**Background**

Waterjet cutting shops often have to join a 3/8 in high-pressure line to a 1/4 in port on a valve, tee or cutting head. They need a straight adapter fitting as a spare part, fitted on site with hand tools.

**Goals**

- Working pressure 6,200 bar, water, 3 l/min, no faster than 20 m/s in the passage.
- Walls outside the standard sealing cones must not yield right through below 2.5 times working pressure.
- Tightened joints press on their seats with at least 1.25 times the pressure thrust, taken over the seat's whole mouth.
- 50,000 cycles from zero to working pressure.
- Any leak at the 3/8 in joint shows outside and cannot load the fitting further.
- One person tightens it with 300 mm inch spanners, pulling no more than 400 N.

**Constraints**

- 3/8 in line: 9.525 mm tube of the 6,200 bar class, 59° cone with 5.56 mm tip, 3/8-24 left-hand thread behind it.
- The 3/8 in end keeps the standard port, so that site gauges and reseating tools fit: 3/4-16 UNF-2B, floor 15.9 mm deep, seat 60 to 62°, mouth 6.76 ±0.13 mm.
- 1/4 in port: 9/16-18 UNF, threaded 9.7 mm, floor 11.1 mm deep, 60° seat with 4.37 mm mouth. The standard cone for it is 57 to 59° with a 3.18 ±0.13 mm tip.
- At most 85 mm long with the line tightened, and 220 g, since it may ride on a cutting head.
- Wet surroundings, -20 to 80 °C.
- 2,000 a year, in batches of a few hundred. Works cost no more than 45 euros.
- We are a general engineering firm with milling, turning, grinding, sheet work and welding. Outside we use metal stockholders, foundries, forges, moulders, heat treaters, platers and a pressure test house.

## Design

**What the pressure asks for**

6,200 bar is 620 MPa. Over the 6.76 mm seat mouth it pushes the tube out with 620 × 35.9 = 22.3 kN. Over the 4.37 mm mouth it pushes the 1/4 in end out with 620 × 15.0 = 9.3 kN. The joints must therefore be pressed home with at least 27.8 and 11.6 kN.

**1. One body with its own nose**

The body has a 3/8 in socket at one end and a threaded, coned nose at the other.

The alternative is a coupling with two sockets and a coned nipple to the port. The two sockets with their seats take 33 mm. The 3/8 in nut stands out 16 mm, two 1/4 in nuts need heads of about 10 mm each, and 12 mm enters the port. That is already 81 mm, before any wall between the seats or gap under the two heads, so it would pass 85 mm. It also adds a third pressure joint and five pieces to pay for. A welded nose loses too, because it would put a weld in a wall that cycles to 6,200 bar.

**2. A passage that balances speed against wall**

At 3 l/min, 20 m/s needs a bore of at least 1.78 mm. I choose 2 mm, a stock reamer size, which gives 15.9 m/s. It runs without a step from the seat to the tip, so there is no corner along it to start a crack.

Outside the sealing cones, the thinnest wall under pressure is the neck behind the nose thread. It is 12.2 mm across, just under the thread's 12.56 mm root, so that the threading tool can run out. That is 6.1 times the bore.

**3. A steel that can be cut first and strengthened afterwards**

A thick wall yields through at 1.155 × yield × ln(outside/bore).

- Cold-drawn 316 at 700 MPa gives 1.155 × 700 × ln 6.1 = 1,460 MPa, or 2.4 times the rating. It misses 2.5.
- 17-4PH stainless, aged to 36 HRC and 1,000 MPa yield, gives 2,090 MPa, or 3.4 times.

All three pieces use 17-4PH. They are machined before ageing and aged together, which saves cost.

The bore surface would still see 1.732 × 620 × 1.028 = 1,100 MPa at the rating. So every body is proved at 7,750 bar. This yields a thin skin and should leave hoop compression of (1,155 - 775) - 775 × 1.055 = -440 MPa.

**4. Holding a tube that has a left-hand thread**

A collar screws onto the tube, and a gland nut in the socket pushes the collar. The gland's thread is right-handed, so its drag cannot wind the collar towards the cone. A 45° slope in the gland bears on a 45° bevel on the collar. A flat face would push as well, but would not centre the tube.

Gland force = torque / (pitch/2π + friction × thread radius/cos 30° + friction × bevel radius/sin 45°). With 95 N m and molybdenum disulphide paste:

- friction 0.15: 95,000 / 3.07 = 31 kN
- friction 0.10: 95,000 / 2.13 = 45 kN

At friction 0.18 the force falls to 26 kN, below the target, so the paste is required.

**5. Sharing the room between collar and gland**

Everything lies between the 9.525 mm tube thread and the gland's 17.1 mm thread root. At 45 kN:

| Collar diameter | Collar wall | Gland wall, before torsion |
|---|---|---|
| 12.7 mm | 810 MPa | lower |
| 13.5 mm | 626 MPa | 561 MPa |
| 14.5 mm | lower | 780 MPa |

I take 13.5 mm in a 13.8 mm recess. The 1.7 mm bevel bears on 63 mm², at 714 MPa.

The collar stands 1.8 mm out of the gland. With no tube fitted it meets the socket floor while the gland's head is still 0.9 mm off the body. With a tube seated and one or two threads showing behind its cone, the gap is 4.4 to 5.5 mm. At least five gland threads are then engaged, with a shear stress of about 45,000 / (π × 18 × 8.1/2) = 200 MPa.

**6. Letting a leak out**

If water filled the socket, it would push on the gland with 620 × 285 = 177 kN, eight times the normal thrust. The thread therefore ends in a relief 2.4 mm long, and a 2.35 mm weep hole opens it to one flat. The hole nicks the last 0.4 mm of thread, which the gland's full thread does not reach.

**7. Cones that meet on a narrow circle**

The seat is 61° and the nose cone 58°, each ±0.5°, in the middle of their standard bands. Each male cone is sharper than its seat and touches first at its tip. Each cone runs within 0.05 mm of its own thread, so that it meets evenly.

The nose cone is 5 mm long. When it seats, the thread's end is still 4 mm from the port floor and 4.4 full threads are engaged. The nose is 27.5 mm long in all. It is tightened to 34 N m, which gives 17 to 25 kN by the gland's formula, with the cone in place of the bevel.

**8. Spanner flats within the mass limit**

The body is a 1 in hexagon, 32 mm long: 20 mm for the socket and seat, then 12 mm with only the bore through it for the spanner. A 1 1/4 in hexagon would add 78 g and pass 220 g. A 7/8 in hexagon leaves 1.4 mm over the relief, which is little under a spanner jaw; this one leaves 3 mm.

The gland's head is 13/16 in, the next size above its 3/4 in thread, and 11 mm long.

**Making 2,000 a year**

Forging dies would not pay at this number, and every working face would still need cutting. All three pieces are turned from round bar.

- **Body:**
  1. Drill, bore and thread the socket and cut the seat in one holding. Part off.
  2. Mill the flats.
  3. Turn the neck, thread and cone in one holding.
  4. Gun-drill and ream the bore from the tip, 20 diameters deep.
  5. Drill the weep hole after turning, so that no burr is rolled into the thread.
  6. Age, tumble and passivate. Send out for the proof test.
- **Gland nut:** turn, bore, thread and part off; face; mill the flats; age, tumble and passivate. A neck below the thread root gives the tool its run-out.
- **Collar:** turn, drill and part off. Cut the bevel and left-hand thread in one holding. Age, tumble and passivate.
- **Bought:** bar, paste and packing. There are no bought components.

**Putting it together**

1. Wash the pieces, flush the passage, gauge threads and cones, and confirm the body's proof test.
2. Put paste on the gland thread and collar bevel.
3. Put the collar into the gland, bevel first.
4. Screw both into the body, finger-tight, about nine turns.
5. Cover the nose and bag the fitting with paste and a card giving both torques.

On site, paste the threads and cones and tighten the nose first. Then hold the body with a second spanner while tightening the gland; otherwise its 95 N m goes into the nose.

**Check against the brief**

| Target | Verdict |
|---|---|
| Working pressure 6,200 bar | To be tested; every body is proved at 7,750 bar |
| Water speed 20 m/s | Met: 15.9 m/s |
| Walls yield through at 2.5 times or more | Met: 3.4 at the neck; the 3/8 in seat has 2.47 at its mouth, just under, but is a standard cone and so outside this target |
| Seating force 1.25 times thrust | Calculated 1.39 at the tube and 1.8 at the nose; to be tested, as the cones bed in |
| 50,000 cycles | To be tested |
| Leak shows and adds no load | Vent provided; flow at full leak to be tested |
| Pull of 400 N | Not shown: 95 / 0.25 = 380 N, with the pull 250 mm from the gland's axis, but 400 N needs at least 95 / 0.4 = 238 mm. Measure the reach on a 300 mm spanner before release; if it is shorter, lower the gland torque, to no less than 27.8 × 3.07 = 85.3 N m |
| Standard connections | Met, with cone bands inside the standard ones |
| Length 85 mm | Met: 76 mm at most with a tube tightened |
| Mass 220 g | Met: 22.8 cm³ × 7.8 = about 180 g |
| Wet, -20 to 80 °C | Met: passivated stainless, no soft seals |
| 45 euros | Not costed; machining, ageing and the proof test must be priced before release. Served by one steel, shared ageing, plain bar and no forging tools |

Weak spots that stay open:

- The standard nose cone is thin. Where it leaves the port's seat, its wall alone yields through at 1.4 times the rating. At the tip it is 0.59 mm thick and relies on the seat around it. A 1.8 mm bore would raise the 1.4 to 1.6, with the water at 19.6 m/s, still within the limit; the choice must be settled together with the nose torque.
- At 17 to 25 kN the cone's 11.5 mm² section at the seat mouth is nominally well past yield. It will bed in, and tests must show whether 34 N m closes the bore or should come down. Before them, the closing must be worked out with the seat's support. If it is too much, the torque can drop to 34 × 11.6 / 17 = 23 N m; beyond that the bore must shrink.
- The gland force depends on the paste. More torque is no cure, because it would crush the tube's end. Paste and a card with both torques must go into the bag.

design.py (build123d, millimetres) builds the pieces and their assembly, and ends with product, the parts list, where each made piece names the folder of its shop programs. Its other words: bodies: what moves as one, the first standing still; joints: a tree, each at 0 in the pose drawn; after: joints that move first; stops: copies that meet at the end of a range; order: each copy with the way it comes from, and how far; show: about six seconds of the product at work; comes_out: pulls right out; part_of: the larger machine; seat: steadied by a rider; yearly: how many are made in a year; spec: the ratings, loads, sizes and flows of such a product; lead: screwed in along its way; tolerances: datums, sizes and fits that matter, by piece.

FILE: design.py
"""High-pressure cone-and-thread adapter, 3/8 in female to 1/4 in male, as shipped without a tube."""
from math import ceil, pi, radians, tan

from build123d import *


INCH = 25.4
STEEL = "stainless steel 17-4PH"
HARDNESS = 36  # HRC, aged to H1025: 1000 MPa yield
RATED_BAR = 6200  # the neck's wall yields through at 3.4 times this
PROOF_BAR = 1.25 * RATED_BAR  # on every body; it leaves the bore in compression
PASTE_FRICTION = (0.1, 0.15)  # molybdenum disulphide paste on threads, cones and the collar's bevel
GLAND_TORQUE = 95  # N m (70 ft lbf): seats the tube with 31 to 45 kN against a thrust of 15 to 22
NOSE_TORQUE = 34  # N m (25 ft lbf): seats the cone with 17 to 25 kN against a thrust of 5 to 9

# Chamfers and radii
CORNER_ANGLE = 30  # on the hexagons' corners, from the end face
FACE_INSET = 0.4  # the round end face lies this far inside the flats
TOOL_R = 0.4  # radius in turned corners
EDGE = 0.3  # edge break

# Both sealing cones: included angle and end diameter either way, run-out to their own thread, roughness
SEAL_FACE = {"angle_within": 0.5, "d_within": 0.1, "runout": 0.05, "ra": 0.8}

# Body: x = 0 is the port face, the nose points to +x
BODY_AF = INCH
BODY_HEX_L = 32
BODY_L = 59.5
NECK_D = 12.2
NECK_L = 4
NECK_R = 1.5
RAMP_ANGLE = 30  # from the neck up to the thread

# Nose: 1/4 in high-pressure male, 9/16-18 UNF-2A, cone 59 +0/-2 degrees, Ra 0.8
NOSE_D = 9 / 16 * INCH
NOSE_PITCH = INCH / 18
NOSE_LEAD_IN = 0.9  # 45 degrees, down to the thread's root
CONE_ANGLE = 58  # middle of the band
CONE_TIP_D = INCH / 8
CONE_L = 5
BORE_D = 2  # reamed, without a step from seat to tip

# Socket: 3/8 in high-pressure female, 3/4-16 UNF-2B, seat 60 +2/-0 degrees, Ra 0.8
PORT_D = 3 / 4 * INCH
PORT_PITCH = INCH / 16
PORT_THREAD_L = 13.5
PORT_DEPTH = 15.9
PORT_RELIEF_D = 19.4  # thread relief and leak gallery
SEAT_ANGLE = 61  # middle of the band
SEAT_D = 6.76
WEEP_D = 2.35
WEEP_X = 14.3
WEEP_DEPTH = 4.5  # through one wall

# Gland nut for 3/8 in tube, 3/4-16 UNF-2A: x = 0 is the underside of the head
GLAND_AF = 13 / 16 * INCH
HEAD_L = 11
SHANK_L = 15
GLAND_LEAD_IN = 1.1  # 45 degrees, at both ends of the thread
GLAND_NECK_D = 16.8
GLAND_NECK_L = 2.5
GLAND_BORE_D = 9.7  # slides on the tube
RECESS_D = 13.8

# Collar for 3/8 in tube, 3/8-24 UNF-2B left-hand: x = 0 is its bevelled end
TUBE_D = 3 / 8 * INCH
TUBE_PITCH = INCH / 24
COLLAR_D = 13.5
COLLAR_L = 13.5
COLLAR_BEVEL = 1.7  # 45 degree thrust face
COLLAR_PROUD = 1.8  # how far it stands out of the gland

# What follows from the sizes
NECK_END = BODY_HEX_L + NECK_L
THREAD_START = NECK_END + (NOSE_D - NECK_D) / 2 / tan(radians(RAMP_ANGLE))
CONE_START = BODY_L - CONE_L
CONE_BASE_D = CONE_TIP_D + 2 * CONE_L * tan(radians(CONE_ANGLE / 2))
SEAT_END = PORT_DEPTH + (SEAT_D - BORE_D) / 2 / tan(radians(SEAT_ANGLE / 2))
RECESS_END = SHANK_L + COLLAR_PROUD - COLLAR_L + COLLAR_BEVEL + (RECESS_D - COLLAR_D) / 2
SLOPE_END = RECESS_END - (RECESS_D - GLAND_BORE_D) / 2
TUBE_THRUST = round(RATED_BAR / 10 * pi / 4 * SEAT_D ** 2)  # N, the rated pressure over the seat's whole mouth

AXIS_Z = BODY_AF / 2
COLLAR_X = PORT_DEPTH - COLLAR_L
GLAND_X = PORT_DEPTH - COLLAR_PROUD - SHANK_L
WEEP_TURN = -60
GLAND_TURN = -4
TURNS_OUT = ceil((GLAND_X + SHANK_L) / PORT_PITCH)  # until the thread lets go


def hexagon(af, start, end):
    """Hexagon along x with the corners turned off at both ends."""
    face_r = af / 2 - FACE_INSET
    outer_r = 0.6 * af
    drop = (outer_r - face_r) * tan(radians(CORNER_ANGLE))
    with BuildPart() as bar:
        with BuildSketch(Plane.YZ.offset(start)):
            RegularPolygon(af / 2, 6, major_radius=False)
        extrude(amount=end - start)
        with BuildSketch():
            Polygon((start, 0), (end, 0), (end, face_r), (end - drop, outer_r),
                    (start + drop, outer_r), (start, face_r), align=None)
        revolve(axis=Axis.X, mode=Mode.INTERSECT)
    return bar.part


def corner(sketch, x, d):
    """The corner of a half section at a place and a diameter."""
    return sketch.vertices().sort_by_distance((x, d / 2, 0))[0]


def make_body():
    with BuildPart() as body:
        add(hexagon(BODY_AF, 0, BODY_HEX_L))
        # Neck, thread and sealing cone
        with BuildSketch() as nose:
            Polygon((0, 0), (BODY_L, 0), (BODY_L, CONE_TIP_D / 2), (CONE_START, CONE_BASE_D / 2),
                    (CONE_START, NOSE_D / 2 - NOSE_LEAD_IN), (CONE_START - NOSE_LEAD_IN, NOSE_D / 2),
                    (THREAD_START, NOSE_D / 2), (NECK_END, NECK_D / 2), (BODY_HEX_L, NECK_D / 2),
                    (BODY_HEX_L, PORT_D / 2), (0, PORT_D / 2), align=None)
            fillet(corner(nose, BODY_HEX_L, NECK_D), NECK_R)
            fillet(corner(nose, CONE_START, CONE_BASE_D), TOOL_R)
        revolve(axis=Axis.X)
        # Socket, relief, seat and bore
        with BuildSketch():
            Polygon((0, 0), (BODY_L, 0), (BODY_L, BORE_D / 2), (SEAT_END, BORE_D / 2), (PORT_DEPTH, SEAT_D / 2),
                    (PORT_DEPTH, PORT_RELIEF_D / 2), (PORT_THREAD_L, PORT_RELIEF_D / 2),
                    (PORT_THREAD_L, PORT_D / 2), (EDGE, PORT_D / 2), (0, PORT_D / 2 + EDGE), align=None)
        revolve(axis=Axis.X, mode=Mode.SUBTRACT)
        # Weep hole
        with Locations((WEEP_X, 0, BODY_AF / 2)):
            Hole(WEEP_D / 2, WEEP_DEPTH)
    return body.part


def make_gland():
    with BuildPart() as gland:
        add(hexagon(GLAND_AF, -HEAD_L, 0))
        # Neck and threaded shank
        with BuildSketch() as shank:
            Polygon((-HEAD_L, 0), (SHANK_L, 0), (SHANK_L, PORT_D / 2 - GLAND_LEAD_IN),
                    (SHANK_L - GLAND_LEAD_IN, PORT_D / 2), (GLAND_NECK_L + GLAND_LEAD_IN, PORT_D / 2),
                    (GLAND_NECK_L, GLAND_NECK_D / 2), (0, GLAND_NECK_D / 2),
                    (0, PORT_D / 2), (-HEAD_L, PORT_D / 2), align=None)
            fillet(corner(shank, 0, GLAND_NECK_D), TOOL_R)
        revolve(axis=Axis.X)
        # Collar recess, thrust slope and tube bore
        with BuildSketch():
            Polygon((-HEAD_L, 0), (SHANK_L, 0), (SHANK_L, RECESS_D / 2 + EDGE), (SHANK_L - EDGE, RECESS_D / 2),
                    (RECESS_END, RECESS_D / 2), (SLOPE_END, GLAND_BORE_D / 2),
                    (EDGE - HEAD_L, GLAND_BORE_D / 2), (-HEAD_L, GLAND_BORE_D / 2 + EDGE), align=None)
        revolve(axis=Axis.X, mode=Mode.SUBTRACT)
    return gland.part


def make_collar():
    with BuildPart() as collar:
        with BuildSketch(Plane.YZ):
            Circle(COLLAR_D / 2)
        extrude(amount=COLLAR_L)
        # Thrust bevel and front edge
        chamfer(collar.faces().sort_by(Axis.X)[0].edges(), COLLAR_BEVEL)
        chamfer(collar.faces().sort_by(Axis.X)[-1].edges(), EDGE)
        # Left-hand thread for the tube
        with Locations(Plane.YZ):
            Hole(TUBE_D / 2)
    return collar.part


if __name__ == "__main__":
    assembly = Compound(children=[
        Location((0, 0, AXIS_Z), (WEEP_TURN, 0, 0)) * make_body(),  # Body-1
        Location((GLAND_X, 0, AXIS_Z), (GLAND_TURN, 0, 0)) * make_gland(),  # Gland nut-1
        Location((COLLAR_X, 0, AXIS_Z)) * make_collar(),  # Collar-1
    ])

product = {
    "name": "High-pressure waterjet adapter fitting, 3/8 in female to 1/4 in male",
    "yearly": 2000,
    "part_of": "waterjet cutting machine",
    "pieces": {
        "Body": {"folder": "body", "material": STEEL, "finish": "stainless steel", "threads": [
            {"male": False, "d": PORT_D, "pitch": PORT_PITCH, "from": [0, 0, 0], "to": [PORT_THREAD_L, 0, 0]},
            {"male": True, "d": NOSE_D, "pitch": NOSE_PITCH, "from": [THREAD_START, 0, 0], "to": [CONE_START, 0, 0]}]},
        "Gland nut": {"folder": "gland", "material": STEEL, "finish": "stainless steel", "threads": [
            {"male": True, "d": PORT_D, "pitch": PORT_PITCH, "from": [GLAND_NECK_L, 0, 0], "to": [SHANK_L, 0, 0]}]},
        "Collar": {"folder": "collar", "material": STEEL, "finish": "stainless steel", "threads": [
            {"male": False, "d": TUBE_D, "pitch": TUBE_PITCH, "left": True, "from": [0, 0, 0], "to": [COLLAR_L, 0, 0]}]},
    },
    "bodies": {"body": ["Body-1"], "gland": ["Gland nut-1"], "collar": ["Collar-1"]},
    "joints": [
        {"name": "gland", "type": "screw", "on": "body", "moves": "gland", "at": [0, 0, AXIS_Z], "axis": [1, 0, 0],
         "pitch": PORT_PITCH, "range": [-360 * TURNS_OUT, 0], "comes_out": True},
        # Loose in the recess and free to turn too; in use it is screwed onto the user's tube
        {"name": "collar", "type": "slide", "on": "gland", "moves": "collar", "at": [COLLAR_X, 0, AXIS_Z],
         "axis": [1, 0, 0], "range": [0, COLLAR_L], "after": {"gland": -360 * TURNS_OUT}, "comes_out": True},
    ],
    # As shipped; in use the tube's cone meets the seat 2 to 3 turns sooner and the collar stays off the floor
    "stops": [{"joint": "gland", "at": 0, "between": ["Collar-1", "Body-1"]},
              {"joint": "collar", "at": 0, "between": ["Collar-1", "Gland nut-1"]}],
    "order": [
        {"put": ["Body-1"]},
        {"group": "gland and collar", "steps": [
            {"put": ["Gland nut-1"]},
            {"put": ["Collar-1"], "from": [1, 0, 0], "travel": 20}]},
        # Screwed in finger-tight, with paste on thread and bevel
        {"put": ["@gland and collar"], "from": [-1, 0, 0], "travel": 20, "lead": PORT_PITCH, "at": [0, 0, AXIS_Z]},
    ],
    "show": [{"move": {"gland": -360 * TURNS_OUT}, "seconds": 2.6},
             {"move": {"gland": -120}, "seconds": 2.6}, {"move": {"gland": 0}, "seconds": 0.8}],
    "tolerances": {
        "Body": {"general": "ISO 2768-fH",
                 # Port face, socket thread, nose thread
                 "datums": [[0, 0, (PORT_D + BODY_AF) / 4], [PORT_THREAD_L / 2, 0, PORT_D / 2],
                            [(THREAD_START + CONE_START) / 2, 0, NOSE_D / 2]],
                 "cones": {"seat": {"angle": SEAT_ANGLE, "d": SEAT_D, "datum": "B", **SEAL_FACE},
                           "nose": {"angle": CONE_ANGLE, "d": CONE_TIP_D, "datum": "C", **SEAL_FACE}},
                 "features": [{"at": [NECK_END, 0, BORE_D / 2], "size": "H9", "ra": 0.8},
                              {"at": [PORT_DEPTH, 0, COLLAR_D / 2], "place": 0.1}]},
        "Gland nut": {"general": "ISO 2768-mK", "features": [{"at": [SHANK_L / 2, 0, RECESS_D / 2], "size": "H11"},
                                                             {"at": [0, 0, GLAND_BORE_D / 2], "size": "H12"}]},
        "Collar": {"general": "ISO 2768-mK", "features": [{"at": [COLLAR_L / 2, 0, COLLAR_D / 2], "size": "h11"}]},
    },
    "spec": {
        "size": [BODY_L + HEAD_L - GLAND_X, None, BODY_AF],
        "use": "wet", "celsius": [-20, 80],
        "proof_bar": PROOF_BAR,
        "make_up": {"gland_newton_metres": GLAND_TORQUE, "nose_newton_metres": NOSE_TORQUE,
                    "paste": "molybdenum disulphide", "friction": PASTE_FRICTION},
        "mates": [["Body-1", "9/16-18"], ["Body-1", "1/4 in high-pressure cone"],
                  ["Body-1", "3/4-16"], ["Body-1", "3/8 in high-pressure seat"], ["Collar-1", "3/8-24 LH"]],
        "loads": [{"in": "Body-1", "bar": RATED_BAR}, {"joint": "gland", "newton_metres": GLAND_TORQUE},
                  # The tube's thrust enters along the collar's whole thread, not at one point
                  {"on": "Collar-1", "newtons": TUBE_THRUST, "way": [-1, 0, 0],
                   "at": [COLLAR_X + COLLAR_L / 2, 0, AXIS_Z]}],
        # From behind the seat, which the user's tube closes against the socket and weep hole
        "flows": [{"of": "water", "bar": RATED_BAR, "in": [SEAT_END, 0, AXIS_Z], "out": [BODY_L - 1, 0, AXIS_Z],
                   "bore": BORE_D}],
    },
}
